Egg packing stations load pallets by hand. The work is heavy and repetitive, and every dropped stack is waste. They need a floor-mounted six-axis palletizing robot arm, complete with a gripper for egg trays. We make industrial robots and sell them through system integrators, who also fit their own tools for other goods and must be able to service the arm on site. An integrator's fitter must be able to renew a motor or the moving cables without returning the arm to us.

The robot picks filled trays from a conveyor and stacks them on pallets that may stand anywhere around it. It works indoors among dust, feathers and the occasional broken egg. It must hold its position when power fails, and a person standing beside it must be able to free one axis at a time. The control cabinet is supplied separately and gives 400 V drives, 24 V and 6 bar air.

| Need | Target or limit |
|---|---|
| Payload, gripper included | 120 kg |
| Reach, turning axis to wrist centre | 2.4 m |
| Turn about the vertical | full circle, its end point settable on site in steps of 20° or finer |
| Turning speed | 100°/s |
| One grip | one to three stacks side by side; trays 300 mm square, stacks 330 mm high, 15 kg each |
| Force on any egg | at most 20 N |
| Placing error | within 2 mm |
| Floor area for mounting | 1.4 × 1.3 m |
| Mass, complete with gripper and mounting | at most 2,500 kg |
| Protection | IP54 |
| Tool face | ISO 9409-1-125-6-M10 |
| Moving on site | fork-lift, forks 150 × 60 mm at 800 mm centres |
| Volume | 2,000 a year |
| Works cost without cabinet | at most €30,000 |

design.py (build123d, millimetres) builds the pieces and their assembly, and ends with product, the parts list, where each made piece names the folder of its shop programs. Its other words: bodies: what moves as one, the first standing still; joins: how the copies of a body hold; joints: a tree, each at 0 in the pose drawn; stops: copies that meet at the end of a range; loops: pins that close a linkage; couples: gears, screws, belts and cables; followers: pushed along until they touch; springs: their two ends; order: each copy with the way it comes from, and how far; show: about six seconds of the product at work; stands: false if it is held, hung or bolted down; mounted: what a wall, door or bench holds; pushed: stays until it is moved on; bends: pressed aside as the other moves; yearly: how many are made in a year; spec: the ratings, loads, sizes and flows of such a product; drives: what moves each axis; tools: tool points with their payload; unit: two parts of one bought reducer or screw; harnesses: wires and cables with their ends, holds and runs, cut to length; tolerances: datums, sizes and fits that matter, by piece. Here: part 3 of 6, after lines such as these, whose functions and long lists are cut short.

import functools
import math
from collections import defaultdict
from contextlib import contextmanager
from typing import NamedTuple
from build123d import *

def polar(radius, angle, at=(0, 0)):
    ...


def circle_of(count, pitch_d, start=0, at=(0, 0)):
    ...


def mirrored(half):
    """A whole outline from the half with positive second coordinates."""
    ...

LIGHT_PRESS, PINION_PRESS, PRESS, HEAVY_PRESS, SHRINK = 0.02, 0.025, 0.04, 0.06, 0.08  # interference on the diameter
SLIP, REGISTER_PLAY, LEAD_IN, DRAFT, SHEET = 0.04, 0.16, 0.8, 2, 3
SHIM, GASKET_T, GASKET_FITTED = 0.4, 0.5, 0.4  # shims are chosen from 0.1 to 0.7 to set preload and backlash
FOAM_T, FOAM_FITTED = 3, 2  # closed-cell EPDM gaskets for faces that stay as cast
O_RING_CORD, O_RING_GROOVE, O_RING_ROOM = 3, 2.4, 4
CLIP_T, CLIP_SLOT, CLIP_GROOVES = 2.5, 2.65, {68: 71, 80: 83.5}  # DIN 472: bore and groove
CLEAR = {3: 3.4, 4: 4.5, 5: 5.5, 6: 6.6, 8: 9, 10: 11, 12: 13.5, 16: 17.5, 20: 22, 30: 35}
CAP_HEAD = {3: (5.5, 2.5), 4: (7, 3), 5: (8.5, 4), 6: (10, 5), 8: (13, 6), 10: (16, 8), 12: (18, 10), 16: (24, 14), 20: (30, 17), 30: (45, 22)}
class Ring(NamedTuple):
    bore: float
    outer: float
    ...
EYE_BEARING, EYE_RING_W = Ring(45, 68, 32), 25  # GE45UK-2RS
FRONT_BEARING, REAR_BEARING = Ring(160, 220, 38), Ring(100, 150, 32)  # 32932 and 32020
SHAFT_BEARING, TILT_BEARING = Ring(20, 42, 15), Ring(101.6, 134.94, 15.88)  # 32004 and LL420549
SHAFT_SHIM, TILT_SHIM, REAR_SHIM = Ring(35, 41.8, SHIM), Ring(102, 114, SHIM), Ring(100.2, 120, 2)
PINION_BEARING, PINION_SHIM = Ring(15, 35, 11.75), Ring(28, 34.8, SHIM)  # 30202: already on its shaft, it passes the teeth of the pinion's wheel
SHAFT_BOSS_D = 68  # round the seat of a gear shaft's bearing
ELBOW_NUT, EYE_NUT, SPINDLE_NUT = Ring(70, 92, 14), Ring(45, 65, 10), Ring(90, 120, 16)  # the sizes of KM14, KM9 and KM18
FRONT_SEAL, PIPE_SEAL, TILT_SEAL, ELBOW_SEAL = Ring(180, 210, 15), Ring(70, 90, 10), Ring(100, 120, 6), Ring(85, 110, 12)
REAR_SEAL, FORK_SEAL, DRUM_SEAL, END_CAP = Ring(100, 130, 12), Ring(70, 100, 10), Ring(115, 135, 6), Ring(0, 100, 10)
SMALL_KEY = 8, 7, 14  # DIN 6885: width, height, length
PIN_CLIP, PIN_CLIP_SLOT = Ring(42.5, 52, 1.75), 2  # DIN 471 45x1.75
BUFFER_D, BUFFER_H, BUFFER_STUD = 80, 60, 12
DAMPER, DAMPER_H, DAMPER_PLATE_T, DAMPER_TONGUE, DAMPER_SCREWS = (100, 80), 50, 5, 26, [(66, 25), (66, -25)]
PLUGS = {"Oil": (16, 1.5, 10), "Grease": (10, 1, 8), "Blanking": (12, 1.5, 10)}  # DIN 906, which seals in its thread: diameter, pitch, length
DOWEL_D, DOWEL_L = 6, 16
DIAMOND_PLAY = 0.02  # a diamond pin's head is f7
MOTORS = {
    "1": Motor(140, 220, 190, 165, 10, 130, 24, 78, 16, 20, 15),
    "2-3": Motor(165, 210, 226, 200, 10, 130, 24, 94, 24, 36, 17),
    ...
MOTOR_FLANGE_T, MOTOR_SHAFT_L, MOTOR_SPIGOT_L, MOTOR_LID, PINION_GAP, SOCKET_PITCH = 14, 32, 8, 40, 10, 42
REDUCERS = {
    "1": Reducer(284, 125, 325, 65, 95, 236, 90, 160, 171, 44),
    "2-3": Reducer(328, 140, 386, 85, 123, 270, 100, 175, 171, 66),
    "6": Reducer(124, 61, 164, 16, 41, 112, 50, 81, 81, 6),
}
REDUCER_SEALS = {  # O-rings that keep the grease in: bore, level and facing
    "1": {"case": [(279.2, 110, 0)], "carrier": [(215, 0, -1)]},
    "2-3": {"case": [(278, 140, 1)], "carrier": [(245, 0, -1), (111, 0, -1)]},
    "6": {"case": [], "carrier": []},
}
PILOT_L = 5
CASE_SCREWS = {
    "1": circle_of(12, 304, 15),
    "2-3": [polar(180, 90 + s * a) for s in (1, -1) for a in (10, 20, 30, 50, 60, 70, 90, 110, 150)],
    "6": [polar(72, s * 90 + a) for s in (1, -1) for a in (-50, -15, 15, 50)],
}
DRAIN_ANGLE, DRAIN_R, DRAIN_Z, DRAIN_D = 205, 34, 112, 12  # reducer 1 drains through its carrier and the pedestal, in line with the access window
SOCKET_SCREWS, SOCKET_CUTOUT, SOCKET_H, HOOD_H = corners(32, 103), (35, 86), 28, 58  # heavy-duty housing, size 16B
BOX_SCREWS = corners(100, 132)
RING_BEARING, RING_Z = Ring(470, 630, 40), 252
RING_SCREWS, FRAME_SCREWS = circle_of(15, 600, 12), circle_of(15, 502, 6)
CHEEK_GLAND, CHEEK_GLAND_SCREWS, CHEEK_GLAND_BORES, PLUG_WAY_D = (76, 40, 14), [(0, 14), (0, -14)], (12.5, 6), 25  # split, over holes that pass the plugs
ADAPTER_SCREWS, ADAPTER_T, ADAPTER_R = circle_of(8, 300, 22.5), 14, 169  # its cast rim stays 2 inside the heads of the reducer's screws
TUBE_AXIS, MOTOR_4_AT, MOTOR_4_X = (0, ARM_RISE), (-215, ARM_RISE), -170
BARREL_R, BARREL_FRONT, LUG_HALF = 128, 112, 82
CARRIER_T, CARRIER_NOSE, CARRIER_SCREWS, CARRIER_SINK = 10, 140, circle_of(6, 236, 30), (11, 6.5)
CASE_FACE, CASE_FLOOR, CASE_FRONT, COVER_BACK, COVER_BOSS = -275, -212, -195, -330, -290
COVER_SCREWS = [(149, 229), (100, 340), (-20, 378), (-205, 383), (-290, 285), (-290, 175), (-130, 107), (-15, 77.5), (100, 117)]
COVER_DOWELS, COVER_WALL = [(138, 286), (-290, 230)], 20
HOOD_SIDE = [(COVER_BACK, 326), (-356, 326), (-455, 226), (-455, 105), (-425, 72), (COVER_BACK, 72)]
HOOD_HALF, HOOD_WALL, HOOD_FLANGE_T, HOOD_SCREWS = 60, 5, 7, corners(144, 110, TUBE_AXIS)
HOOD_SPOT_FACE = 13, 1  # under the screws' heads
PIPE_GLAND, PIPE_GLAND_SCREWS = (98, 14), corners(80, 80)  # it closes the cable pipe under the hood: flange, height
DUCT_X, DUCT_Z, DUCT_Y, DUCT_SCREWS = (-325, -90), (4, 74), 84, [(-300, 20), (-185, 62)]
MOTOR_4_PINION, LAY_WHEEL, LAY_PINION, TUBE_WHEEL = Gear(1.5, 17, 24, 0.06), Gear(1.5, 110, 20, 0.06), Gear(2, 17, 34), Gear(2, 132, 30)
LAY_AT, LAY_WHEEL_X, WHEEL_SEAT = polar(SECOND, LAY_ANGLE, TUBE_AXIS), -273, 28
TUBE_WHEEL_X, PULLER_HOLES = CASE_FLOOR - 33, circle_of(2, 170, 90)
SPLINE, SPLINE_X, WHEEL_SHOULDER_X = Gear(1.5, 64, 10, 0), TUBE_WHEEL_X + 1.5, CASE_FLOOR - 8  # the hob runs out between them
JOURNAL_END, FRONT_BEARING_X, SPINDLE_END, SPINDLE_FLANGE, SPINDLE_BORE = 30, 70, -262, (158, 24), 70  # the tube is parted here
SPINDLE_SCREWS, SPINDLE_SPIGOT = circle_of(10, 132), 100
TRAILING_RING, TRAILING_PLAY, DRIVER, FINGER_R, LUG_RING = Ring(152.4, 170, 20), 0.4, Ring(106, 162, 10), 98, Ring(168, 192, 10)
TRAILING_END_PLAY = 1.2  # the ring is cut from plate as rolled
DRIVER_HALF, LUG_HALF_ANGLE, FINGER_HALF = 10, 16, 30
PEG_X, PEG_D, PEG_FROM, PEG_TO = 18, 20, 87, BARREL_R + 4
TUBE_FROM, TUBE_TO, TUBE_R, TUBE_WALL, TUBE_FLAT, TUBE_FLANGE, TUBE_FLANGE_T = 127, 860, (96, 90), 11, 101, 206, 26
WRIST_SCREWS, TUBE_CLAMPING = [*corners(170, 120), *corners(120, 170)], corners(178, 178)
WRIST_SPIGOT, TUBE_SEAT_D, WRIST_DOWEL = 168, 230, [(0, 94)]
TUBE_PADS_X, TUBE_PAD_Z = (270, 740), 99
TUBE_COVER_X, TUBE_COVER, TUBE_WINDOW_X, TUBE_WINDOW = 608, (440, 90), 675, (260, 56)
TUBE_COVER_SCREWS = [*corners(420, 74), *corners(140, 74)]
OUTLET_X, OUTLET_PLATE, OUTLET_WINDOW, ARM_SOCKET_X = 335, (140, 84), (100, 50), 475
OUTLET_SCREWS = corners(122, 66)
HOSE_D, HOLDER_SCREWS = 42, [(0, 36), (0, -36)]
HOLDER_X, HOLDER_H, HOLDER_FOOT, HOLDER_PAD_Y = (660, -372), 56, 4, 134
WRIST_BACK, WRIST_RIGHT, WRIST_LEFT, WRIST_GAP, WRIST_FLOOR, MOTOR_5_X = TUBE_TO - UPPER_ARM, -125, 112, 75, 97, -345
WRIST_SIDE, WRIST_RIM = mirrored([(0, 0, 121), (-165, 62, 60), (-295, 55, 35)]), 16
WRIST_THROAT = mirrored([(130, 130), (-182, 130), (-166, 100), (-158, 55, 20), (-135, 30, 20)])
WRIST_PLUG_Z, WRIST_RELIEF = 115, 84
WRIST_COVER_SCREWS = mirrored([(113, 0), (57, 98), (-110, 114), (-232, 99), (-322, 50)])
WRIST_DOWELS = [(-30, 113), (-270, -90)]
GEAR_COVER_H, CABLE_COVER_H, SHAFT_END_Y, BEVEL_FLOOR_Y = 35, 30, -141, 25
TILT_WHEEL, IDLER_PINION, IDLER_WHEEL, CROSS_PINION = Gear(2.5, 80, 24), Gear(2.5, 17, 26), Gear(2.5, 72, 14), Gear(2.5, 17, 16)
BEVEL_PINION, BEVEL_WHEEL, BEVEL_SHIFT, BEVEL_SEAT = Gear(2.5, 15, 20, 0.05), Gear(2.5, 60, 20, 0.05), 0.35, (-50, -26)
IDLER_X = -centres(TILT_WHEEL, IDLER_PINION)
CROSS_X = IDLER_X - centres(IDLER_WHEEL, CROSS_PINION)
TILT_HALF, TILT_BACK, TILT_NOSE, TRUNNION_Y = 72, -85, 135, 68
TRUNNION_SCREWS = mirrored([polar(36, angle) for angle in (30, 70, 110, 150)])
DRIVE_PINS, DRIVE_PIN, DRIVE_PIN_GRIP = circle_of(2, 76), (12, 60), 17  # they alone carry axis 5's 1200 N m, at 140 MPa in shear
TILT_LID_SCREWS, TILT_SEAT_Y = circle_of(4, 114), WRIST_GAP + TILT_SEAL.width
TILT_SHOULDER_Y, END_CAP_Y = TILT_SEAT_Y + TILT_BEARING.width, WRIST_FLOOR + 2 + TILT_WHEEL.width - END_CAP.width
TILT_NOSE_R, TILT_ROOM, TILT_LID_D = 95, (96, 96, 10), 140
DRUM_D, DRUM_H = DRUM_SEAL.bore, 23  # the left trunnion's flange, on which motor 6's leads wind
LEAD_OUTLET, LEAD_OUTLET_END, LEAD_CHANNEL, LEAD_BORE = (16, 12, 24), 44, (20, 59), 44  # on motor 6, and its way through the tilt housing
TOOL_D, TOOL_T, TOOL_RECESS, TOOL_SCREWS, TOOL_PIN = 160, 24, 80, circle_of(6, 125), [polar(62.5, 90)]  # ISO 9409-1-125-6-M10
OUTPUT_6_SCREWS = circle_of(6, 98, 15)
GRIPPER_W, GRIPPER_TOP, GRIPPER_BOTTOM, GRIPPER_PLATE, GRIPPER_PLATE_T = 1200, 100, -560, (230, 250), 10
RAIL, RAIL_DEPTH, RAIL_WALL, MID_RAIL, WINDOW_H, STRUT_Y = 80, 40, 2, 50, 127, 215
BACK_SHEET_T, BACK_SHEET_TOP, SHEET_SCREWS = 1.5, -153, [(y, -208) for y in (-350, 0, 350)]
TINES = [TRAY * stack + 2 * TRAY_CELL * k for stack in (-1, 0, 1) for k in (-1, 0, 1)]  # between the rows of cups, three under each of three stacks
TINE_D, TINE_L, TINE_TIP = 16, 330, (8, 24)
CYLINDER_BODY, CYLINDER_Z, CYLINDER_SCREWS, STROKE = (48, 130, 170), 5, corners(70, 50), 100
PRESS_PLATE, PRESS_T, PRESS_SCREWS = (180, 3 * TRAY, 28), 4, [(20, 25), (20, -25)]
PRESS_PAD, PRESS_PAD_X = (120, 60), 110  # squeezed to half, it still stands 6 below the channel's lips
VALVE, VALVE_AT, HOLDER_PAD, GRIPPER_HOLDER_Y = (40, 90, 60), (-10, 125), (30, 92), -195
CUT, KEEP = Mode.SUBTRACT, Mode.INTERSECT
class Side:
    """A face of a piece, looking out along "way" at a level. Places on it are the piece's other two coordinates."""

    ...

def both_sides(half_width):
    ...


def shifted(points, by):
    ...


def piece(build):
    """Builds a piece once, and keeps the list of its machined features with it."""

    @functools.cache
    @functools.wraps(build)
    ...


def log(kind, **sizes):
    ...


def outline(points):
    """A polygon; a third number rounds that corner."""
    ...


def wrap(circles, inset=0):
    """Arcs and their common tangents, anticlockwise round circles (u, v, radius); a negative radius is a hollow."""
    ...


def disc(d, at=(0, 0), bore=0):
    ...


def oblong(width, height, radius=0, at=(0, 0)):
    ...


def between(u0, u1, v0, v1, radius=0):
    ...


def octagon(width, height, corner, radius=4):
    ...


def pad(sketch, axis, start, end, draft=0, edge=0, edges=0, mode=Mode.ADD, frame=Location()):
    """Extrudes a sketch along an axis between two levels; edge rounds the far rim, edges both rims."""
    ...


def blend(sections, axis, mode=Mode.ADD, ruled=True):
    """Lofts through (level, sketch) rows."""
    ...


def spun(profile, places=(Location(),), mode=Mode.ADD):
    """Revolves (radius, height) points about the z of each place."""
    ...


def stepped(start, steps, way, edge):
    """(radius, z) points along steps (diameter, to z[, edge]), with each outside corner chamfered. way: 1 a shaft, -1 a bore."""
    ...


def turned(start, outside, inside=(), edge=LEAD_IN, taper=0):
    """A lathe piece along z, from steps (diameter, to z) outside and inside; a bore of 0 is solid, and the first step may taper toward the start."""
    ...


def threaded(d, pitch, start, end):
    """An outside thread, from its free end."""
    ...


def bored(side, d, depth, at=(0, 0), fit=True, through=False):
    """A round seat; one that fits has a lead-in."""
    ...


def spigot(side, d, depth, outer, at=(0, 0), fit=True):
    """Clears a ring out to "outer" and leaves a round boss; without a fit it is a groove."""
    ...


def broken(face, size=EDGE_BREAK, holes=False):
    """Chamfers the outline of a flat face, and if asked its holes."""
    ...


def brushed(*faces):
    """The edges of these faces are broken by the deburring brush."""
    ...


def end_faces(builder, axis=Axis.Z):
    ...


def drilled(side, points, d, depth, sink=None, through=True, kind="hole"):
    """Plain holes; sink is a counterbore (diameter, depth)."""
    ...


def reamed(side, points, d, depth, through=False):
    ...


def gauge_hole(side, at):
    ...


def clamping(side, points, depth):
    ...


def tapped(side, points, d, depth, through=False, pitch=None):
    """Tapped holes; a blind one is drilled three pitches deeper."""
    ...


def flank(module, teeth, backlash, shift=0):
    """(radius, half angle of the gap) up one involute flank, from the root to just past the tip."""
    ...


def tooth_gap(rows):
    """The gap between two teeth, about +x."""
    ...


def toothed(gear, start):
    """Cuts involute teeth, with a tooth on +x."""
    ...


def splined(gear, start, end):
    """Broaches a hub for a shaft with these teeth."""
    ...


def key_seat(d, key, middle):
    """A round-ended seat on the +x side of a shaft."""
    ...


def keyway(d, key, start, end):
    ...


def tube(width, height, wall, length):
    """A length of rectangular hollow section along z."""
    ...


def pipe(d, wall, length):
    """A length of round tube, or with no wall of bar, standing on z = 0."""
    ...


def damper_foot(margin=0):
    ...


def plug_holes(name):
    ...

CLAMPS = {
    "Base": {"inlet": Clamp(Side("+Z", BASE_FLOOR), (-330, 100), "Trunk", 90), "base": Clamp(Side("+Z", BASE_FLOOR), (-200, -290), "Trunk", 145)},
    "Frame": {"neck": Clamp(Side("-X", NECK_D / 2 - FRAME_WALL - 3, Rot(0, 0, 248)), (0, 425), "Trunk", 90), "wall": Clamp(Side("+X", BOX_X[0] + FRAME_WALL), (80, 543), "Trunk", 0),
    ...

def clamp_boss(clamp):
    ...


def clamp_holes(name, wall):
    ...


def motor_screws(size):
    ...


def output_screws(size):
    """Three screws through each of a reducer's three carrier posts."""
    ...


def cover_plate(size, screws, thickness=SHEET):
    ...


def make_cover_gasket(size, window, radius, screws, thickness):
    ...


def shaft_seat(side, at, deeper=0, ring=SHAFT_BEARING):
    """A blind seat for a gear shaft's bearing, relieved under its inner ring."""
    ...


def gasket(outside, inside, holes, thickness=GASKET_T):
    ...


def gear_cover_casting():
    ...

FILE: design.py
@piece
def make_gear_cover():
    back = Side("-X", COVER_BACK)
    with BuildPart() as cover:
        add(gear_cover_casting())
        shaft_seat(Side("+X", COVER_BOSS), LAY_AT, SHIM)
        bored(back, PIPE_SEAL.outer, PIPE_SEAL.width, TUBE_AXIS)
        bored(back.sunk(PIPE_SEAL.width), PIPE_SEAL.bore + 6, COVER_WALL - PIPE_SEAL.width, TUBE_AXIS, fit=False, through=True)
        drilled(back, COVER_SCREWS, CLEAR[6], CASE_FACE - COVER_BACK, sink=(12, CASE_FACE - COVER_BACK - 13))
        reamed(Side("+X", CASE_FACE), COVER_DOWELS, DOWEL_D, DOWEL_L / 2 + 2)
        tapped(back, HOOD_SCREWS, 6, 12)
        tapped(back, shifted(PIPE_GLAND_SCREWS, TUBE_AXIS), 4, 9)
        hood = CLAMPS["Gear cover"]["hood"]
        tapped(hood.side, [hood.at], 8, 11)
    return cover.part


@functools.cache
def cable_hood_casting():
    wall = HOOD_WALL
    (x0, top), (x1, _), (x2, z2), (_, z3), (x4, bottom), _ = HOOD_SIDE
    with BuildPart() as casting:
        pad(outline([(x0 + 20, top), *((x, z, 16) for x, z in HOOD_SIDE[1:-1]), (x0 + 20, bottom)]), "Y", -HOOD_HALF, HOOD_HALF, edges=10)
        pad(oblong(164, 134, 12, TUBE_AXIS), "X", x0, x0 - HOOD_FLANGE_T)
        pad(outline([(x0 + 20, top - wall), (x1 + 2, top - wall, 12), (x2 + wall, z2 - 2, 12), (x2 + wall, z3 + 2, 12), (x4 + 2, bottom + wall, 12), (x0 + 20, bottom + wall)]), "Y", wall - HOOD_HALF, HOOD_HALF - wall, edges=6, mode=CUT)
        pad(outline([(x4 + 12, bottom - 1), (x4 + 22, bottom + 36, 10), (x0, bottom + 62), (x0, top + 1), (x0 + 30, top + 1), (x0 + 30, bottom - 1)]), "Y", -100, 100, mode=CUT)
    return casting.part


@piece
def make_cable_hood():
    with BuildPart() as hood:
        add(cable_hood_casting())
        drilled(Side("+X", COVER_BACK), HOOD_SCREWS, CLEAR[6], HOOD_FLANGE_T)
        drilled(Side("-X", COVER_BACK - HOOD_FLANGE_T), HOOD_SCREWS, *HOOD_SPOT_FACE, kind="spot face")
    return hood.part


@piece
def make_cable_guard():
    with BuildPart() as guard:
        pad(between(*DUCT_X, *DUCT_Z, 8), "Z", 0, SHEET)
        with Locations(DUCT_SCREWS):
            Hole(CLEAR[6] / 2)
    return guard.part


@piece
def make_spindle():
    """z is the arm's x."""
    flange_d, flange_t = SPINDLE_FLANGE
    with BuildPart() as spindle:
        turned(SPINDLE_END, [(SPINDLE_NUT.bore, SPLINE_X), (SPLINE.tip, SPLINE_X + SPLINE.width), (SPINDLE_NUT.bore, WHEEL_SHOULDER_X), (REAR_BEARING.shaft, CASE_FLOOR + 52), (104, JOURNAL_END - flange_t),
                             (TRAILING_RING.bore - TRAILING_PLAY, JOURNAL_END - flange_t + TRAILING_RING.width + TRAILING_END_PLAY), (flange_d, JOURNAL_END), (SPINDLE_SPIGOT - SLIP, JOURNAL_END + PILOT_L)],
               [(SPINDLE_BORE, SPINDLE_END + 30), (SPINDLE_BORE - 4, JOURNAL_END + PILOT_L)])
        threaded(SPINDLE_NUT.bore, 2, SPINDLE_END, SPLINE_X - 2)
        toothed(SPLINE, SPLINE_X)
        drilled(Side("+Z", JOURNAL_END), SPINDLE_SCREWS, CLEAR[12], flange_t)
    return spindle.part


def sector(radius, half_angle, bore=0, offset=0):
    """A slice about -y, with its flanks set in by an offset."""
    apex = (0, -offset / math.sin(math.radians(half_angle)))
    return disc(2 * radius, bore=bore) & outline([apex, *(polar(2 * radius, s * half_angle - 90, apex) for s in (1, -1))])


@piece
def make_trailing_ring():
    with BuildPart() as ring:
        pad(disc(TRAILING_RING.outer), "Z", 0, TRAILING_RING.width)
        pad(sector(FINGER_R, FINGER_HALF, offset=PEG_D / 2), "Z", 0, TRAILING_RING.width)
        Hole(TRAILING_RING.bore / 2)
    return ring.part


@piece
def make_trailing_lug():
    with BuildPart() as lug:
        pad(sector(LUG_RING.outer / 2, LUG_HALF_ANGLE, LUG_RING.bore), "Z", 0, LUG_RING.width)
    return lug.part


@piece
def make_stop_driver():
    with BuildPart() as driver:
        pad(disc(DRIVER.outer), "Z", 0, DRIVER.width)
        pad(sector(FINGER_R, DRIVER_HALF), "Z", 0, DRIVER.width)
        Hole(DRIVER.bore / 2)
        with Locations(SPINDLE_SCREWS):
            Hole(CLEAR[12] / 2)
    return driver.part

@piece
def make_stop_peg():
    """z counts from axis 4."""
    with BuildPart() as peg:
        turned(PEG_FROM, [(PEG_D - 0.1, PEG_TO - 22), (PEG_D + PRESS, PEG_TO), (28, PEG_TO + 4)])
        tapped(Side("+Z", PEG_TO + 4), [(0, 0)], 8, 10)  # for the puller
    return peg.part


@piece
def make_cable_pipe():
    length = SPINDLE_END + 30 - COVER_BACK + 4
    with BuildPart() as sleeve:
        turned(0, [(PIPE_SEAL.bore, length - 30), (SPINDLE_BORE + SHRINK, length)], [(62, length)])
    return sleeve.part


@piece
def make_wheel(gear, bore, key, hub_d, below, above):
    """A keyed spur wheel on z = 0, with a hub that stands out below and above its teeth."""
    top = below + gear.width + above
    with BuildPart() as wheel:
        turned(0, [(hub_d, below, 0), (gear.tip, below + gear.width), (hub_d, top, 0)], [(bore, top)], 0.5)
        toothed(gear, below)
        keyway(bore, key, 0, top)
    return wheel.part


@piece
def make_tube_wheel():
    shoulder, top = WHEEL_SHOULDER_X - TUBE_WHEEL_X, CASE_FLOOR - REAR_SHIM.width - TUBE_WHEEL_X
    with BuildPart() as wheel:
        turned(0, [(TUBE_WHEEL.tip, TUBE_WHEEL.width), (REAR_SHIM.outer, top, 0)], [(SPLINE.tip - 4 * SPLINE.module, shoulder), (REAR_BEARING.bore, top)], 0.5)
        toothed(TUBE_WHEEL, 0)
        splined(SPLINE, 0, shoulder)
        tapped(Side("-Z", 0), PULLER_HOLES, 12, TUBE_WHEEL.width, through=True)
    return wheel.part


def make_lay_wheel():
    return make_wheel(LAY_WHEEL, WHEEL_SEAT, SMALL_KEY, 48, 1, 4)


def make_idler_wheel():
    return make_wheel(IDLER_WHEEL, WHEEL_SEAT, SMALL_KEY, 36, 1, 1)


@piece
def make_layshaft():
    """z is the arm's x."""
    journal, width = SHAFT_BEARING.shaft, SHAFT_BEARING.width
    teeth_from = CASE_FLOOR - 2 - LAY_PINION.width
    with BuildPart() as shaft:
        turned(COVER_BOSS - width, [(journal, COVER_BOSS), (26, LAY_WHEEL_X), (WHEEL_SEAT + HEAVY_PRESS, teeth_from), (LAY_PINION.tip, CASE_FLOOR - 2), (26, CASE_FLOOR), (journal, CASE_FLOOR + width)], edge=0.5)
        toothed(LAY_PINION, teeth_from)
        key_seat(WHEEL_SEAT, SMALL_KEY, LAY_WHEEL_X + 11)
    return shaft.part


@piece
def make_motor_pinion():
    """z runs from motor 4's face along its shaft."""
    tip = MOTOR_4_X - LAY_WHEEL_X + 1
    with BuildPart() as pinion:
        turned(PINION_GAP, [(38, MOTOR_SHAFT_L + 8), (21, tip - MOTOR_4_PINION.width), (MOTOR_4_PINION.tip, tip)], [(MOTORS["4"].shaft - PINION_PRESS, MOTOR_SHAFT_L), (CLEAR[8], tip)], 0.5)
        toothed(MOTOR_4_PINION, tip - MOTOR_4_PINION.width)
    return pinion.part


@functools.cache
def arm_tube_casting():
    (root, tip), wall, neck = TUBE_R, TUBE_WALL, TUBE_TO - TUBE_FLANGE_T
    along = [Side("+X", 0).at()]
    with BuildPart() as casting:
        spun([(0, JOURNAL_END), (84, JOURNAL_END), (84, 104), (root, 104), (root, CARRIER_NOSE), (tip, neck), (tip - 2, neck), (tip - 2, TUBE_TO + PILOT_L), (0, TUBE_TO + PILOT_L)], along)
        pad(between(CARRIER_NOSE + 12, neck + 10, -47, 47, 8), "Y", -TUBE_FLAT, TUBE_FLAT, edges=4)
        for x in TUBE_PADS_X:
            pad(oblong(44, 44, 8, (x, 0)), "Z", tip - 6, TUBE_PAD_Z, edge=2)
        pad(oblong(TUBE_FLANGE, TUBE_FLANGE, 22), "X", TUBE_TO + 3, neck, edge=3)
        pad(disc(300, bore=TUBE_SEAT_D), "X", TUBE_TO + 3, TUBE_TO - 2, mode=CUT)
        spun([(0, JOURNAL_END), (46, JOURNAL_END), (46, 75), (62, 110, 20), (root - wall, TUBE_FROM + 45, 20), (tip - wall, neck), (tip - wall, TUBE_TO + PILOT_L), (0, TUBE_TO + PILOT_L)], along, CUT)
        clamp_boss(CLAMPS["Arm tube"]["tube"])
        pad(oblong(*TUBE_WINDOW, 20, (TUBE_WINDOW_X, 0)), "Y", 60, TUBE_FLAT, mode=CUT)  # the wrist is plugged in through this
        pad(oblong(*OUTLET_WINDOW, 16, (OUTLET_X, 0)), "Y", -TUBE_FLAT, -60, mode=CUT)
        pad(oblong(*SOCKET_CUTOUT[::-1], 4, (ARM_SOCKET_X, 0)), "Y", -TUBE_FLAT, -60, mode=CUT)
    return casting.part


@piece
def make_arm_tube():
    back, front, flat = Side("-X", JOURNAL_END), Side("+X", TUBE_TO), Side("-Y", -TUBE_FLAT)
    shoulder = FRONT_BEARING_X + FRONT_BEARING.width
    with BuildPart() as arm:
        add(arm_tube_casting())
        spigot(back, FRONT_BEARING.shaft, shoulder - JOURNAL_END, 196)
        spigot(Side("-X", shoulder), FRONT_SEAL.bore, TUBE_FROM - shoulder, 240)
        bored(back, SPINDLE_SPIGOT, PILOT_L + 2)
        tapped(back, SPINDLE_SCREWS, 12, 24)
        spigot(front.sunk(-PILOT_L), WRIST_SPIGOT - SLIP, PILOT_L, TUBE_SEAT_D + 4)
        drilled(front, WRIST_SCREWS, CLEAR[12], TUBE_FLANGE_T)
        reamed(front, WRIST_DOWEL, DOWEL_D, DOWEL_L / 2 + 2)
        clamping(front.sunk(2), TUBE_CLAMPING, TUBE_FLANGE_T - 2)
        tapped(flat, shifted(OUTLET_SCREWS, (OUTLET_X, 0)) + shifted(HOLDER_SCREWS, (HOLDER_X[0], 0)), 6, 11)
        tapped(flat, [(ARM_SOCKET_X + v, u) for u, v in SOCKET_SCREWS], 4, 8)
        tapped(Side("+Y", TUBE_FLAT), shifted(TUBE_COVER_SCREWS, (TUBE_COVER_X, 0)), 6, 11)
        gauge_hole(Side("+Z", TUBE_PAD_Z), (TUBE_PADS_X[0], 0))
        clamp_holes("Arm tube", 15)
    return arm.part


@piece
def make_seal_carrier():
    """z is the arm's x."""
    face = Side("+Z", BARREL_FRONT + CARRIER_T)
    with BuildPart() as carrier:
        turned(BARREL_FRONT - 3, [(FRONT_BEARING.outer - REGISTER_PLAY, BARREL_FRONT), (2 * BARREL_R - 2, face.level, 1.5), (222, CARRIER_NOSE, 2)], [(FRONT_SEAL.outer, TUBE_FROM - 2), (200, CARRIER_NOSE)])
        drilled(face, CARRIER_SCREWS, CLEAR[6], CARRIER_T, sink=CARRIER_SINK)
    return carrier.part


@piece
def make_tube_cover():
    with BuildPart() as plate:
        cover_plate(TUBE_COVER, TUBE_COVER_SCREWS)
        broken(plate.faces().sort_by(Axis.Z)[-1])
    return plate.part


def make_tube_gasket():
    return make_cover_gasket(TUBE_COVER, (TUBE_COVER[0] - 40, TUBE_WINDOW[1]), 20, tuple(TUBE_COVER_SCREWS), FOAM_T)


def make_outlet_gasket():
    return make_cover_gasket(OUTLET_PLATE, OUTLET_WINDOW, 16, tuple(OUTLET_SCREWS), FOAM_T)


@piece
def make_outlet_plate():
    with BuildPart() as plate:
        cover_plate(OUTLET_PLATE, OUTLET_SCREWS)
        tapped(Side("+Z", SHEET), [(0, 0)], 16, SHEET, through=True, pitch=1)
    return plate.part


# ================================================================ wrist
@functools.cache
def wrist_casting():
    with BuildPart() as casting:
        pad(wrap(WRIST_SIDE), "Y", WRIST_RIGHT, WRIST_LEFT)
        blend([(WRIST_BACK, oblong(TUBE_FLANGE, TUBE_FLANGE, 22)), (WRIST_BACK + 30, oblong(TUBE_FLANGE, TUBE_FLANGE, 22)), (-340, between(WRIST_RIGHT + 5, WRIST_LEFT - 5, -108, 108, 40)), (-190, between(WRIST_RIGHT + 5, WRIST_LEFT - 5, -112, 112, 30))], "X")
        pad(oblong(50, 96, 10, (HOLDER_X[1], 0)), "Y", -95, -HOLDER_PAD_Y)
        pad(between(CROSS_X - 30, -190, -76, 60, 10), "Z", WRIST_PLUG_Z - 10, WRIST_PLUG_Z, edge=2)
        pad(outline(WRIST_THROAT), "Y", -WRIST_RELIEF, WRIST_RELIEF, mode=CUT)
        for s in (1, -1):
            pad(wrap([(0, 0, 78), (IDLER_X - 2, 0, 33)]), "Y", s * WRIST_RELIEF, s * WRIST_GAP)
        # gear room on the right, cable room on the left, motor room behind
        pad(wrap(WRIST_SIDE, WRIST_RIM), "Y", WRIST_RIGHT, 2 - WRIST_FLOOR, mode=CUT)
        pad(wrap(WRIST_SIDE, WRIST_RIM), "Y", WRIST_LEFT, WRIST_FLOOR, mode=CUT)
        spun([(0, 0), (DRUM_SEAL.outer / 2 + 18, 0), (DRUM_SEAL.outer / 2 + 4, DRUM_SEAL.width), (0, DRUM_SEAL.width)], [Side("+Y", WRIST_FLOOR).at()])
        pad(wrap([(CROSS_X, 0, 81), (-292, 52, 21), (-292, -52, 21)]), "Y", -WRIST_FLOOR, BEVEL_FLOOR_Y, edge=8, mode=CUT)
        pad(between(-312, -185, -70, 70, 20), "Y", WRIST_FLOOR, BEVEL_FLOOR_Y + 24, edge=8, mode=CUT)
        pad(disc(158), "X", WRIST_BACK, MOTOR_5_X - 3, mode=CUT)
        pad(disc(70), "X", MOTOR_5_X - 4, -300, mode=CUT)
        pad(between(58, 92, -20, 20, 10), "X", MOTOR_5_X - 40, -300, mode=CUT)
    return casting.part


@piece
def make_wrist_housing():
    motor, back, seat = MOTORS["5"], Side("-X", WRIST_BACK), Side("-X", MOTOR_5_X)
    right, left = Side("-Y", WRIST_RIGHT), Side("+Y", WRIST_LEFT)
    with BuildPart() as housing:
        add(wrist_casting())
        bored(back, WRIST_SPIGOT, PILOT_L + 1)
        tapped(back, WRIST_SCREWS, 12, 22)
        reamed(back, WRIST_DOWEL, DOWEL_D - LIGHT_PRESS, DOWEL_L / 2 + 2)
        bored(seat.sunk(-3), 154, 3, fit=False)
        bored(seat, motor.spigot, MOTOR_SPIGOT_L + 1)
        tapped(seat, motor_screws("5"), motor.screw, 18)
        for floor in (Side("+Y", WRIST_FLOOR + DRUM_SEAL.width), Side("-Y", 2 - WRIST_FLOOR)):
            depth = abs(floor.level) - TILT_SEAT_Y
            bored(floor, TILT_BEARING.seat, depth)
            bored(floor.sunk(depth), TILT_SEAL.outer, TILT_SEAL.width, through=True)
        shaft_seat(Side("-Y", 2 - WRIST_FLOOR), (IDLER_X, 0), -2, PINION_BEARING)
        shaft_seat(Side("-Y", BEVEL_FLOOR_Y), (CROSS_X, 0), SHIM)
        for face in (right, left):
            tapped(face, WRIST_COVER_SCREWS, 6, 12)
        reamed(right, WRIST_DOWELS, DOWEL_D - LIGHT_PRESS, DOWEL_L / 2 + 2)
        tapped(Side("-Y", -HOLDER_PAD_Y), shifted(HOLDER_SCREWS, (HOLDER_X[1], 0)), 6, 11)
        plug_holes("Wrist housing")
        gauge_hole(Side("+Z", WRIST_SIDE[0][2] + 0.1), (0, WRIST_FLOOR))
        clamp_holes("Wrist housing", 0)
    return housing.part


@piece
def make_wrist_gasket():
    with BuildPart() as sheet:
        gasket(wrap(WRIST_SIDE), wrap(WRIST_SIDE, WRIST_RIM), WRIST_COVER_SCREWS + WRIST_DOWELS)
    return sheet.part


@functools.cache
def wrist_gear_cover_casting():
    """z counts outward from the joint."""
    with BuildPart() as casting:
        pad(wrap(WRIST_SIDE), "Z", 0, 10, DRAFT)
        pad(wrap(WRIST_SIDE, 6), "Z", 10, GEAR_COVER_H, 15, edge=6)
        pad(disc(164), "Z", GEAR_COVER_H, GEAR_COVER_H + 3, 30)
        pad(between(-54, 0, -101, 101, 6), "Z", GEAR_COVER_H - 3, GEAR_COVER_H + 1.5, 15)
        for at in WRIST_DOWELS:  # the pins end blind in these bosses
            pad(disc(13, at), "Z", 9, 16, DRAFT)
        pad(wrap(WRIST_SIDE, WRIST_RIM), "Z", 0, GEAR_COVER_H - 8, 8, mode=CUT)
        pad(disc(158), "Z", GEAR_COVER_H - 8, GEAR_COVER_H - 5, 30, mode=CUT)  # keeps the wall even under the raised disc
        for x in (IDLER_X, CROSS_X):
            pad(disc(SHAFT_BOSS_D, (x, 0)), "Z", GEAR_COVER_H - 7, WRIST_RIGHT - SHAFT_END_Y, 5)
    return casting.part


@piece
def make_wrist_gear_cover():
    with BuildPart() as cover:
        add(wrist_gear_cover_casting())
        for x, ring in ((IDLER_X, SHAFT_BEARING), (CROSS_X, PINION_BEARING)):
            shaft_seat(Side("-Z", WRIST_RIGHT - SHAFT_END_Y), (x, 0), SHIM, ring)
        drilled(Side("+Z", GEAR_COVER_H), WRIST_COVER_SCREWS, CLEAR[6], GEAR_COVER_H, sink=(12, GEAR_COVER_H - 9.5))
        reamed(Side("-Z", 0), WRIST_DOWELS, DOWEL_D, DOWEL_L / 2 + 2)
    return cover.part


@functools.cache
def wrist_cable_cover_casting():
    with BuildPart() as casting:
        pad(wrap(WRIST_SIDE), "Z", 0, 6, DRAFT)
        pad(wrap(WRIST_SIDE, 15), "Z", 6, 16, 20, edge=4)
        pad(disc(180), "Z", 16, CABLE_COVER_H + 4, 12, edge=8)
        pad(wrap(WRIST_SIDE, 20), "Z", 0, 11, 15, mode=CUT)
        pad(disc(170), "Z", 11, CABLE_COVER_H - 1, 12, edge=4, mode=CUT)
    return casting.part


@piece
def make_wrist_cable_cover():
    with BuildPart() as cover:
        add(wrist_cable_cover_casting())
        drilled(Side("-Z", 0), WRIST_COVER_SCREWS, CLEAR[6], 6)
    return cover.part


@piece
def make_cross_shaft():
    """Carries the bevel wheel; z runs to the right from the wrist's middle plane."""
    journal, width, end = SHAFT_BEARING.shaft, SHAFT_BEARING.width, -SHAFT_END_Y
    with BuildPart() as shaft:
        turned(-BEVEL_FLOOR_Y - width, [(journal, -BEVEL_FLOOR_Y), (26, -BEVEL_SEAT[1]), (WHEEL_SEAT + HEAVY_PRESS, -BEVEL_SEAT[0]), (34, end - 1 - CROSS_PINION.width), (CROSS_PINION.tip, end - 1), (21, end, 0), (PINION_BEARING.shaft, end + PINION_BEARING.width)], edge=0.5)
        toothed(CROSS_PINION, end - 1 - CROSS_PINION.width)
        key_seat(WHEEL_SEAT, SMALL_KEY, -sum(BEVEL_SEAT) / 2)
    return shaft.part


@piece
def make_idler_shaft():
    journal, width, end = SHAFT_BEARING.shaft, SHAFT_BEARING.width, -SHAFT_END_Y
    with BuildPart() as shaft:
        turned(WRIST_FLOOR - PINION_BEARING.width, [(PINION_BEARING.shaft, WRIST_FLOOR), (21, WRIST_FLOOR + 1, 0), (IDLER_PINION.tip, WRIST_FLOOR + 1 + IDLER_PINION.width), (WHEEL_SEAT + HEAVY_PRESS, end), (journal, end + width)], edge=0.5)
        toothed(IDLER_PINION, WRIST_FLOOR + 1)
        key_seat(WHEEL_SEAT, SMALL_KEY, end - 8.5)
    return shaft.part


@piece
def make_tilt_wheel():
    """The axis 5 gear and the right trunnion in one; an end cap keeps the oil from its screws."""
    top = WRIST_FLOOR + 2 + TILT_WHEEL.width
    with BuildPart() as wheel:
        turned(TRUNNION_Y, [(TILT_SEAL.bore, TILT_SEAT_Y), (TILT_BEARING.shaft, TILT_SHOULDER_Y), (114, WRIST_FLOOR + 2, 0), (TILT_WHEEL.tip, top)], [(0, END_CAP_Y), (END_CAP.outer, top)], 0.5)
        toothed(TILT_WHEEL, WRIST_FLOOR + 2)
        drilled(Side("+Z", END_CAP_Y), TRUNNION_SCREWS, CLEAR[10], END_CAP_Y - TRUNNION_Y, sink=(18, 11))
        reamed(Side("+Z", END_CAP_Y), DRIVE_PINS, DRIVE_PIN[0], END_CAP_Y - TRUNNION_Y, through=True)
    return wheel.part


@piece
def make_trunnion():
    top = WRIST_FLOOR + DRUM_H
    with BuildPart() as trunnion:
        turned(TRUNNION_Y, [(TILT_SEAL.bore, TILT_SEAT_Y), (TILT_BEARING.shaft, TILT_SHOULDER_Y + SHIM), (DRUM_D, top)], [(LEAD_BORE, top, 3)], 0.5)
        drilled(Side("+Z", top), TRUNNION_SCREWS, CLEAR[10], top - TRUNNION_Y, sink=(18, DRUM_H))
        clamp_holes("Trunnion", 0)
    return trunnion.part


@functools.cache
def tilt_casting():
    with BuildPart() as casting:
        spun([(0, TILT_BACK), (72, TILT_BACK), (80, -50, 40), (82, 50, 40), (TILT_NOSE_R, 90, 20), (TILT_NOSE_R, TILT_NOSE), (0, TILT_NOSE)], [Side("+X", 0).at()])
        for s in (1, -1):
            pad(outline([(TILT_BACK, s * (TILT_HALF - 4)), (84, s * (TILT_HALF - 4)), (110, s * (WRIST_RELIEF - 3)), (TILT_NOSE, s * (WRIST_RELIEF - 3)), (TILT_NOSE, s * 100), (TILT_BACK, s * 100)]), "Z", -100, 100, mode=CUT)
            pad(disc(118), "Y", s * 40, s * TILT_HALF)
        pad(octagon(*TILT_ROOM), "X", TILT_BACK, TILT_NOSE, mode=CUT)
        width, floor = LEAD_CHANNEL
        pad(outline([(0, 40), (0, TRUNNION_Y - 3), (LEAD_BORE / 2, TRUNNION_Y - 3), (50, floor), (TILT_NOSE, floor), (TILT_NOSE, 40)]), "Z", -width / 2, width / 2, mode=CUT)
    return casting.part


@piece
def make_tilt_housing():
    reducer, nose = REDUCERS["6"], Side("+X", TILT_NOSE)
    with BuildPart() as housing:
        add(tilt_casting())
        bored(nose, reducer.body, reducer.motor_face - reducer.flange_to + 2)
        tapped(nose, CASE_SCREWS["6"], 8, 17)
        for face in both_sides(TILT_HALF):
            bored(face, TILT_SEAL.bore + SLIP, TILT_HALF - TRUNNION_Y)
            tapped(face.sunk(TILT_HALF - TRUNNION_Y), TRUNNION_SCREWS, 10, 21, through=True)
        bored(Side("+Y", TRUNNION_Y), LEAD_BORE, 20, fit=False, through=True)
        reamed(Side("-Y", -TRUNNION_Y), DRIVE_PINS, DRIVE_PIN[0] - LIGHT_PRESS, 21, through=True)
        tapped(Side("-X", TILT_BACK), TILT_LID_SCREWS, 6, 11)
        gauge_hole(Side("+Z", TILT_NOSE_R), (TILT_NOSE - 20, 0))
    return housing.part


@piece
def make_tilt_lid():
    with BuildPart() as lid:
        pad(disc(TILT_LID_D), "Z", 0, SHEET)
        with Locations(TILT_LID_SCREWS):
            Hole(CLEAR[6] / 2)
    return lid.part


@piece
def make_tilt_gasket():
    with BuildPart() as sheet:
        gasket(disc(TILT_LID_D - 4), octagon(*TILT_ROOM), TILT_LID_SCREWS, FOAM_T)
    return sheet.part


@piece
def make_tool_flange():
    """Its face follows ISO 9409-1-125-6-M10."""
    face = Side("+Z", TOOL_T)
    with BuildPart() as flange:
        turned(0, [(TOOL_D, TOOL_T)], [(REDUCERS["6"].pilot, TOOL_T - 8), (TOOL_RECESS, TOOL_T)])
        drilled(face, OUTPUT_6_SCREWS, CLEAR[8], TOOL_T, sink=(14, 10))
        tapped(face, TOOL_SCREWS, 10, TOOL_T, through=True)
        reamed(face, TOOL_PIN, 10, 14)
        gauge_hole(Side("+Y", TOOL_D / 2), (0, 7))
    return flange.part


# ================================================================ gripper
GRIPPER_PLATE_Z = GRIPPER_TOP - GRIPPER_PLATE[1] / 2
POST_L = GRIPPER_TOP - RAIL - GRIPPER_BOTTOM - RAIL_DEPTH
VALVE_SCREWS = [(VALVE_AT[0] + s * 30, VALVE_AT[1]) for s in (1, -1)]


@piece
def make_gripper_plate():
    with BuildPart() as plate:
        pad(oblong(*GRIPPER_PLATE, 8, (0, GRIPPER_PLATE_Z)), "Z", 0, GRIPPER_PLATE_T)
        with Locations(TOOL_SCREWS):
            Hole(CLEAR[10] / 2)
        reamed(Side("+Z", GRIPPER_PLATE_T), TOOL_PIN, 10, GRIPPER_PLATE_T, through=True)
    return plate.part


@piece
def make_gripper_tube(height, length):
    with BuildPart() as rail:
        tube(RAIL_DEPTH, height, RAIL_WALL, length)
        brushed(*end_faces(rail))
    return rail.part


def make_middle_rail():
    return make_gripper_tube(MID_RAIL, GRIPPER_W - 2 * RAIL)


def make_end_post():
    return make_gripper_tube(RAIL, POST_L)


def make_strut():
    return make_gripper_tube(RAIL, WINDOW_H)


@piece
def make_top_rail():
    with BuildPart() as rail:
        tube(RAIL_DEPTH, RAIL, RAIL_WALL, GRIPPER_W)
        brushed(*end_faces(rail))
        drilled(Side("+X", RAIL_DEPTH / 2), [(z - GRIPPER_TOP + RAIL / 2, y) for y, z in TOOL_SCREWS[1:3]], 22, RAIL_DEPTH)  # for two flange screws
    return rail.part


@piece
def make_tine_rail():
    with BuildPart() as rail:
        tube(RAIL_DEPTH, RAIL_DEPTH, RAIL_WALL, GRIPPER_W)
        brushed(*end_faces(rail))
        drilled(Side("+X", RAIL_DEPTH / 2), [(0, y) for y in TINES], TINE_D + 0.25, RAIL_DEPTH)
    return rail.part


@piece
def make_tine():
    with BuildPart() as tine:
        pipe(TINE_D, 0, TINE_L)
        tip, taper = TINE_TIP
        spun([(tip / 2, TINE_L), (TINE_D / 2, TINE_L - taper), (TINE_D, TINE_L - taper), (TINE_D, TINE_L)], mode=CUT)
    return tine.part


@piece
def make_sheet_bar():
    with BuildPart() as bar:
        pad(oblong(GRIPPER_W - 2 * RAIL, 30, 0, SHEET_SCREWS[1]), "Z", 0, GRIPPER_PLATE_T)
        brushed(*end_faces(bar))
        tapped(Side("+Z", GRIPPER_PLATE_T), SHEET_SCREWS, 6, GRIPPER_PLATE_T, through=True)
    return bar.part


@piece
def make_holder_pad():
    with BuildPart() as plate:
        pad(oblong(*HOLDER_PAD, 4), "Z", 0, GRIPPER_PLATE_T)
        tapped(Side("+Z", GRIPPER_PLATE_T), HOLDER_SCREWS, 6, GRIPPER_PLATE_T, through=True)
    return plate.part


@piece
def make_back_sheet():
    with BuildPart() as sheet:
        pad(between(5 - GRIPPER_W / 2, GRIPPER_W / 2 - 5, GRIPPER_BOTTOM + 5, BACK_SHEET_TOP, 4), "Z", 0, BACK_SHEET_T)
        brushed(*end_faces(sheet))
        with Locations(SHEET_SCREWS):
            Hole(CLEAR[6] / 2)
    return sheet.part


@piece
def make_cylinder_plate():
    top = Side("+Z", GRIPPER_PLATE_T)
    with BuildPart() as plate:
        pad(between(-52, 52, GRIPPER_TOP - GRIPPER_PLATE[1], VALVE_AT[1] + 20, 8), "Z", 0, GRIPPER_PLATE_T)
        with Locations([p for p in TOOL_SCREWS if abs(p[0]) < 50]):
            Hole(11)
        tapped(top, shifted(CYLINDER_SCREWS, (0, CYLINDER_Z)) + VALVE_SCREWS, 6, GRIPPER_PLATE_T, through=True)
    return plate.part


@piece
def make_press_pad():
    """Foam, which spreads the cylinder's force over the top layer of eggs."""
    (width, thickness), half = PRESS_PAD, PRESS_PLATE[1] / 2
    with BuildPart() as strip:
        pad(oblong(width, thickness), "Z", -half, half)
        log("stock", section={"type": "rect", "w": width, "h": thickness}, start=-half, end=half)
    return strip.part


@piece
def make_press_plate():
    """A channel that holds the stacks of trays down on the tines."""
    width, length, lip = PRESS_PLATE
    t = PRESS_T
    with BuildPart() as plate:
        pad(outline([(0, lip), (0, 0, 2 * t), (width, 0, 2 * t), (width, lip), (width - t, lip), (width - t, t, t), (t, t, t), (t, lip)]), "Y", -length / 2, length / 2)
        brushed(*end_faces(plate, Axis.Y), *plate.faces().group_by(Axis.Z)[-1])
        with Locations(PRESS_SCREWS):
            Hole(CLEAR[6] / 2)
    return plate.part


# ================================================================ bought parts
def hexagon(across_flats):
    return outline(circle_of(6, across_flats / math.cos(math.radians(30))))


def plain_holes(points, d, start, end):
    spun([(0, start), (d / 2, start), (d / 2, end), (0, end)], [Pos(at) for at in points], CUT)


@piece
def make_cap_screw(d, length):
    head, key = CAP_HEAD[d]
    with BuildPart() as screw:
        spun([(0, -length), (d / 2 - 0.5, -length), (d / 2, 0.5 - length), (d / 2, 0), (head / 2, 0), (head / 2, 0.9 * d), (head / 2 - 0.09 * d, d), (0, d)])
        pad(hexagon(key), "Z", 0.45 * d, d, mode=CUT)
    return screw.part


@piece
def make_jacking_hole_plug():
    with BuildPart() as plug:
        turned(-10, [(10, 0)], edge=0.6)
        pad(hexagon(5), "Z", -3.9, 0, mode=CUT)
    return plug.part


@piece
def make_stop_bolt():
    with BuildPart() as bolt:
        pad(disc(12), "Z", -60, 0)
        pad(hexagon(18), "Z", 0, 7.5)
    return bolt.part


@piece
def make_stop_nut():
    with BuildPart() as nut:
        pad(hexagon(18), "Z", 0, 10.8)
        pad(disc(16.9), "Z", 10.8, 14.4, 19)
        Hole(6)
    return nut.part


@piece
def make_ring(ring):
    with BuildPart() as washer:
        pad(disc(ring.outer, bore=ring.bore), "Z", 0, ring.width)
    return washer.part


@piece
def make_lip_seal(ring):
    inner, outer, width = ring.bore / 2, ring.outer / 2, ring.width
    with BuildPart() as seal:
        spun([(outer, 0), (outer, width), (inner + 2, width), (inner - 0.2, 2), (inner - 0.2, 1), (inner + 2, 1), (inner + 4, width - 2), (outer - 2, width - 2), (outer - 2, 0)])
    return seal.part


@piece
def make_o_ring(bore):
    with BuildPart() as ring:
        Torus((bore + O_RING_CORD) / 2, O_RING_CORD / 2)
    return ring.part


def o_ring_grooves(size, part):
    """A reducer's grooves: in a face that looks up (1) or down (-1), or round a spigot (0)."""
    for bore, level, facing in REDUCER_SEALS[size][part]:
        if facing:
            mean = bore + O_RING_CORD
            pad(disc(mean + O_RING_ROOM, bore=mean - O_RING_ROOM), "Z", level, level - facing * O_RING_GROOVE, mode=CUT)
        else:
            pad(disc(bore + 2 * O_RING_CORD, bore=bore), "Z", level - O_RING_ROOM / 2, level + O_RING_ROOM / 2, mode=CUT)


@piece
def make_circlip(bore):
    with BuildPart() as clip:
        pad(disc(CLIP_GROOVES[bore], bore=bore - 10), "Z", 0, CLIP_T)
        pad(between(0, bore, -7, 7), "Z", 0, CLIP_T, mode=CUT)
    return clip.part


@piece
def make_dowel(d, length):
    with BuildPart() as dowel:
        turned(0, [(d, length)], edge=d / 10)
    return dowel.part


@piece
def make_diamond_pin(d, length):
    with BuildPart() as pin:
        turned(0, [(d, length / 2 - 1), (0.8 * d - 0.4, length / 2 + 1), (d - DIAMOND_PLAY, length)], edge=d / 20)
        for s in (1, -1):
            pad(outline(mirrored([(s * d, d), (s * 0.04 * d, 0.6 * d), (s * 0.4 * d, 0)])), "Z", length / 2, length, mode=CUT)
    return pin.part


@piece
def make_key(key):
    width, height, length = key
    with BuildPart() as bar:
        pad(wrap([(0, s * (length - width) / 2, width / 2) for s in (1, -1)]), "X", -height / 2 - 0.5, height / 2 - 0.5)
    return bar.part


def race(ring, width, half, ridge):
    middle = (ring.bore + ring.outer) / 4 + (0.02 if half == "outer" else -0.02)
    rim, low, high = ring.outer / 2 if half == "outer" else ring.bore / 2, (ring.width - width) / 2, (ring.width + width) / 2
    edge, half_way = rim + math.copysign(0.6, middle - rim), ring.width / 2
    spun([(rim, low + 0.6), (edge, low), (middle, low), (middle, half_way - ridge), (middle + ridge, half_way), (middle, half_way + ridge), (middle, high), (edge, high), (rim, high - 0.6)])


@piece
def make_bearing(ring, half):
    with BuildPart() as bearing:
        race(ring, EYE_RING_W if (ring, half) == (EYE_BEARING, "outer") else ring.width, half, (ring.outer - ring.bore) / 10)
    return bearing.part


@piece
def make_ring_bearing(half):
    with BuildPart() as bearing:
        race(RING_BEARING, RING_BEARING.width, half, 10)
        plain_holes(RING_SCREWS if half == "outer" else FRAME_SCREWS, CLEAR[12], 0, RING_BEARING.width)
    return bearing.part


@piece
def make_lock_nut(ring):
    with BuildPart() as nut:
        turned(0, [(ring.outer, ring.width)], [(ring.bore, ring.width)], 0.5)
        with PolarLocations(ring.outer / 2, 4):
            Box(6, 7, 2 * ring.width, mode=CUT)
    return nut.part


@piece
def make_buffer():
    with BuildPart() as buffer:
        turned(-1.4 * BUFFER_STUD, [(BUFFER_STUD, 0), (BUFFER_D, BUFFER_H, 2)], edge=0.5)
    return buffer.part


@piece
def make_damper_plate():
    with BuildPart() as plate:
        pad(damper_foot(), "Z", 0, DAMPER_PLATE_T)
        plain_holes(DAMPER_SCREWS, CLEAR[8], 0, DAMPER_PLATE_T)
    return plate.part


@piece
def make_damper_block():
    with BuildPart() as block:
        pad(oblong(*DAMPER, 6), "Z", DAMPER_PLATE_T, DAMPER_H, edge=3)
    return block.part


@piece
def make_plug(kind):
    d, _, length = PLUGS[kind]
    with BuildPart() as plug:
        turned(-length, [(d, 0)], edge=0.5)
        pad(hexagon(d / 2), "Z", -length / 2, 0, mode=CUT)
    return plug.part


@piece
def make_end_cap():
    with BuildPart() as cap:
        turned(0, [(END_CAP.outer, END_CAP.width)], [(END_CAP.outer - 5, END_CAP.width - 2.5), (0, END_CAP.width)], 0.5)
    return cap.part

@piece
def make_pin_clip():
    with BuildPart() as clip:
        pad(disc(PIN_CLIP.outer, bore=PIN_CLIP.bore), "Z", 0, PIN_CLIP.width)
        pad(between(0, PIN_CLIP.outer, -3, 3), "Z", 0, PIN_CLIP.width, mode=CUT)
    return clip.part


def motor_wall(size):
    """The level of a motor's rear bearing wall: the winding lies before it, brake and resolver behind."""
    return MOTORS[size].length - MOTOR_LID - 46


def motor_sockets(size):
    """The mouths of a motor's power and resolver sockets; motor 6 has two leads, which leave along its side."""
    motor = MOTORS[size]
    if size == "6":
        return [Side("+Z", LEAD_OUTLET_END).at(0, -(motor.square + LEAD_OUTLET[1]) / 2)]
    side, v = (Side("+Z", motor.length + 10), -34) if size == "5" else (Side("-Y", -motor.square / 2 - 10), motor.length - MOTOR_LID / 2 - 4)
    return [side.at(s * SOCKET_PITCH / 2, v) for s in (1, -1)]


def centre_screw(size):
    return {24: 8, 19: 6, 14: 5}[MOTORS[size].shaft]


@piece
def make_motor_housing(size):
    motor, wall = MOTORS[size], motor_wall(size)
    with BuildPart() as housing:
        pad(octagon(motor.square, motor.square, motor.square / 5), "Z", 0, motor.length - MOTOR_LID)
        pad(octagon(motor.square - 4, motor.square - 4, motor.square / 4, 30), "Z", motor.length - MOTOR_LID, motor.length, edge=6)
        plain_holes(motor_screws(size), CAP_HEAD[motor.screw][0] + 4, 0, motor.length)
        corner = motor.square - (motor.screw_circle / 2 + motor.screw + 2) * math.sqrt(2)
        pad(disc(motor.flange) if motor.flange else octagon(motor.square, motor.square, corner), "Z", 0, MOTOR_FLANGE_T)
        turned(-MOTOR_SPIGOT_L, [(motor.spigot - SLIP, -6), (motor.spigot - 2 * O_RING_GROOVE, -2), (motor.spigot - SLIP, 0)], edge=0)
        if size == "6":
            width, height, length = LEAD_OUTLET
            pad(oblong(width, 2 * height, 3, (0, -motor.square / 2)), "Z", LEAD_OUTLET_END - length, LEAD_OUTLET_END)
        else:
            spun([(0, 0), (11, 0), (11, -16), (0, -16)], motor_sockets(size))
        plain_holes(motor_screws(size), CLEAR[motor.screw], 0, MOTOR_FLANGE_T)
        seat, room = motor.shaft + 6 + SLIP, motor.square - 16
        spun([(0, -MOTOR_SPIGOT_L), *stepped(-MOTOR_SPIGOT_L, [(seat, 18), (room, wall), (seat, wall + 10), (room - 6, motor.length - 8)], 1, 0), (0, motor.length - 8)], mode=CUT)
    return housing.part


@piece
def make_motor_rotor(size):
    motor, wall = MOTORS[size], motor_wall(size)
    with BuildPart() as rotor:
        turned(-MOTOR_SHAFT_L, [(motor.shaft, -MOTOR_SPIGOT_L), (motor.shaft + 6, 18.1), (motor.shaft + 14, 26), (motor.rotor, wall - 8), (motor.shaft + 14, wall - 0.1), (motor.shaft + 6, wall + 42), (12, wall + 64)], edge=0.5)
        plain_holes([(0, 0)], centre_screw(size), -MOTOR_SHAFT_L, -MOTOR_SPIGOT_L)
    return rotor.part


def make_motor_stator(size):
    return make_ring(Ring(MOTORS[size].rotor + 2, MOTORS[size].square - 16, motor_wall(size) - 34))


def make_motor_brake(size):
    return make_ring(Ring(MOTORS[size].shaft + 7, MOTORS[size].square - 22, 34))


def make_motor_resolver():
    return make_ring(Ring(13, 52, 18))


def carrier_levels(size):
    """Where a reducer's output plate ends, where its back plate begins, and where that ends."""
    top = REDUCERS[size].length - 25
    return round(0.35 * top), round(0.78 * top), top


def reducer_circle(size, radius, start):
    return circle_of(3, radius * REDUCERS[size].output / 135, start)


@piece
def make_reducer_case(size):
    reducer, (low, high, _) = REDUCERS[size], carrier_levels(size)
    end, seat = reducer.motor_face if size == "6" else reducer.length, reducer.output + SLIP
    with BuildPart() as case:
        inside = [(seat, low + 0.05), (0.955 * reducer.output, high - 0.05), (seat, reducer.length)] + [(MOTORS[size].spigot, end)] * (size == "6")
        turned(low / 2, [(reducer.body - SLIP, reducer.flange_from), (reducer.flange, reducer.flange_to), (reducer.body - SLIP, end)], inside, 0.5)
        plain_holes(CASE_SCREWS[size], {"1": 12, "2-3": CLEAR[12], "6": CLEAR[8]}[size], reducer.flange_from, reducer.flange_to)
        if size != "1":
            plain_holes(*((motor_screws("6"), 6) if size == "6" else (ADAPTER_SCREWS, 8)), end - 17, end)
        if size == "6":
            plug_holes("Reducer 6 case")
        o_ring_grooves(size, "case")
    return case.part


@piece
def make_reducer_carrier(size):
    reducer, (low, high, top) = REDUCERS[size], carrier_levels(size)
    with BuildPart() as carrier:
        turned(-PILOT_L, [(reducer.pilot - SLIP, 0), (reducer.output, low)], edge=0.5)
        for post in reducer_circle(size, 89, 60):
            pad(disc(0.225 * reducer.output, post), "Z", low, high)
        pad(disc(reducer.output, bore=0.12 * reducer.output), "Z", high, top)
        plain_holes(reducer_circle(size, 75, 0), 0.13 * reducer.output, low / 2, top)
        if size == "6":
            plain_holes(OUTPUT_6_SCREWS, 8, 0, low)
        else:
            plain_holes(output_screws(size), CLEAR[16], 0, top)
        if size == "1":
            plain_holes([polar(DRAIN_R, DRAIN_ANGLE)], DRAIN_D, -PILOT_L, low)
        o_ring_grooves(size, "carrier")
    return carrier.part


@piece
def make_reducer_disc(size):
    output, (low, high, _) = REDUCERS[size].output, carrier_levels(size)
    thickness = (high - low) / 2 - 1
    with BuildPart() as plate:
        pad(disc(0.94 * output, bore=0.15 * output), "Z", 0, thickness)
        plain_holes(reducer_circle(size, 89, 60), 0.245 * output, 0, thickness)
        plain_holes(reducer_circle(size, 75, 0), 0.18 * output, 0, thickness)
    return plate.part


@piece
def make_reducer_crankshaft(size):
    reducer, (low, high, top) = REDUCERS[size], carrier_levels(size)
    with BuildPart() as shaft:
        turned(low / 2, [(0.13 * reducer.output, low), (0.18 * reducer.output, high), (0.13 * reducer.output, top + 4), (0.44 * reducer.output, top + 4 + 0.05 * reducer.output)], edge=0)
    return shaft.part


def input_gear_tip(size):
    return REDUCERS[size].motor_face - carrier_levels(size)[2] - 4


@piece
def make_input_gear(size):
    """z runs from the motor's face along its shaft."""
    shaft, tip = MOTORS[size].shaft, input_gear_tip(size)
    with BuildPart() as gear:
        turned(PINION_GAP, [(1.6 * shaft, MOTOR_SHAFT_L + 3), (0.114 * REDUCERS[size].output, tip)], [(shaft - (PRESS if size == "2-3" else PINION_PRESS), MOTOR_SHAFT_L), (CLEAR[centre_screw(size)], tip)], 0.3)
    return gear.part


def bevel_cone(gear):
    """The pitch angle of a bevel gear, and the distance from the apex to its heel."""
    mate = BEVEL_WHEEL.teeth + BEVEL_PINION.teeth - gear.teeth
    return math.atan2(gear.teeth, mate), gear.module * math.hypot(gear.teeth, mate) / 2


def bevel_point(gear, back, height):
    """(radius, z) at a distance back from the heel and a height over the pitch cone."""
    angle, cone = bevel_cone(gear)
    share = 1 - back / cone
    return share * (cone * math.sin(angle) + height * math.cos(angle)), share * (cone * math.cos(angle) - height * math.sin(angle))


@piece
def make_bevel_gear(gear):
    """Its apex is the origin."""
    (angle, cone), shift = bevel_cone(gear), BEVEL_SHIFT if gear == BEVEL_PINION else -BEVEL_SHIFT
    tips = [bevel_point(gear, back, (1 + shift) * gear.module) for back in (gear.width, 0)]
    with BuildPart() as bevel:
        if gear == BEVEL_PINION:
            toe, heel, face, seat = bevel_point(gear, gear.width, -4), bevel_point(gear, 0, -4), CROSS_X - MOTOR_5_X, (MOTORS["5"].shaft - PINION_PRESS) / 2
            spun([(CLEAR[6] / 2, toe[1]), toe, *tips, heel, (heel[0], face - PINION_GAP), (seat, face - PINION_GAP), (seat, face - MOTOR_SHAFT_L), (CLEAR[6] / 2, face - MOTOR_SHAFT_L)])
        else:
            back, front = (-y for y in BEVEL_SEAT)
            spun([(WHEEL_SEAT / 2, front), (48, front), bevel_point(gear, gear.width, -8), *tips, bevel_point(gear, 0, -10), (60, front + 10), (24, front + 10), (24, back), (WHEEL_SEAT / 2, back)])
            keyway(WHEEL_SEAT, SMALL_KEY, front, back)
        spur_teeth = gear.teeth / math.cos(angle)
        r, z = bevel_point(gear, 0, -gear.module * spur_teeth / 2)
        back_cone = Plane((r, 0, z), (math.cos(angle), 0, -math.sin(angle)), (math.sin(angle), 0, math.cos(angle)))
        gap = (back_cone.location * tooth_gap(flank(gear.module, spur_teeth, gear.backlash, shift))).face()
        cutter = loft([gap.transform_geometry(Matrix([[k, 0, 0, 0], [0, k, 0, 0], [0, 0, k, 0]])) for k in (1.03, 0.97 - gear.width / cone)], ruled=True, mode=Mode.PRIVATE)
        with PolarLocations(0, gear.teeth, 180 / gear.teeth):
            add(cutter, mode=CUT, clean=False)
    return bevel.part


@piece
def make_socket():
    with BuildPart() as socket:
        pad(oblong(43, 113, 4), "Z", 0, 5)
        pad(oblong(43, 93, 4), "Z", 0, SOCKET_H)
        for s in (1, -1):  # locking levers
            pad(oblong(51, 14, 2, (0, s * 30)), "Z", 9, SOCKET_H - 2)
        pad(oblong(34, 84, 2), "Z", 0, SOCKET_H, mode=CUT)
        plain_holes(SOCKET_SCREWS, CLEAR[4], 0, 5)
    return socket.part


@piece
def make_socket_insert():
    with BuildPart() as insert:
        pad(oblong(34, 84, 2), "Z", 0, SOCKET_H - 10)
    return insert.part


HOOD_MOUTH = Side("-Y", -76).at(0, SOCKET_H + 34)


@piece
def make_plug_hood():
    with BuildPart() as hood:
        pad(oblong(34, 84, 2), "Z", SOCKET_H - 10, SOCKET_H)
        pad(oblong(43, 93, 8), "Z", SOCKET_H, SOCKET_H + HOOD_H, 1, edge=5)
        spun([(0, 0), (13, 0), (17, -6), (17, -34), (0, -34)], [HOOD_MOUTH])
    return hood.part


BOX_MOUTH, BOX_AIR = Side("-Y", -72).all([(20, 28), (-4, 28)])


@piece
def make_junction_box():
    with BuildPart() as box:
        pad(oblong(124, 146, 6), "Z", 0, 5)
        pad(oblong(124, 116, 10), "Z", 5, 55, 1, edge=5)
        pad(oblong(76, 46, 8), "Z", 0, 45, mode=CUT)
        spun([(0, 0), (8, 0), (10, -4), (10, -20), (0, -20)], [BOX_MOUTH, BOX_AIR])
        plain_holes(BOX_SCREWS, CLEAR[4], 0, 5)
    return box.part


@piece
def make_cheek_gland():
    length, width, height = CHEEK_GLAND
    with BuildPart() as gland:
        pad(oblong(length, width, 8), "Z", 0, 5)
        for s, bore in zip((1, -1), CHEEK_GLAND_BORES):
            pad(disc(PLUG_WAY_D + 3, (s * SOCKET_PITCH / 2, 0)), "Z", 0, height, edge=3)
            plain_holes([(s * SOCKET_PITCH / 2, 0)], bore, 0, height)
        plain_holes(CHEEK_GLAND_SCREWS, CLEAR[4], 0, 5)
    return gland.part
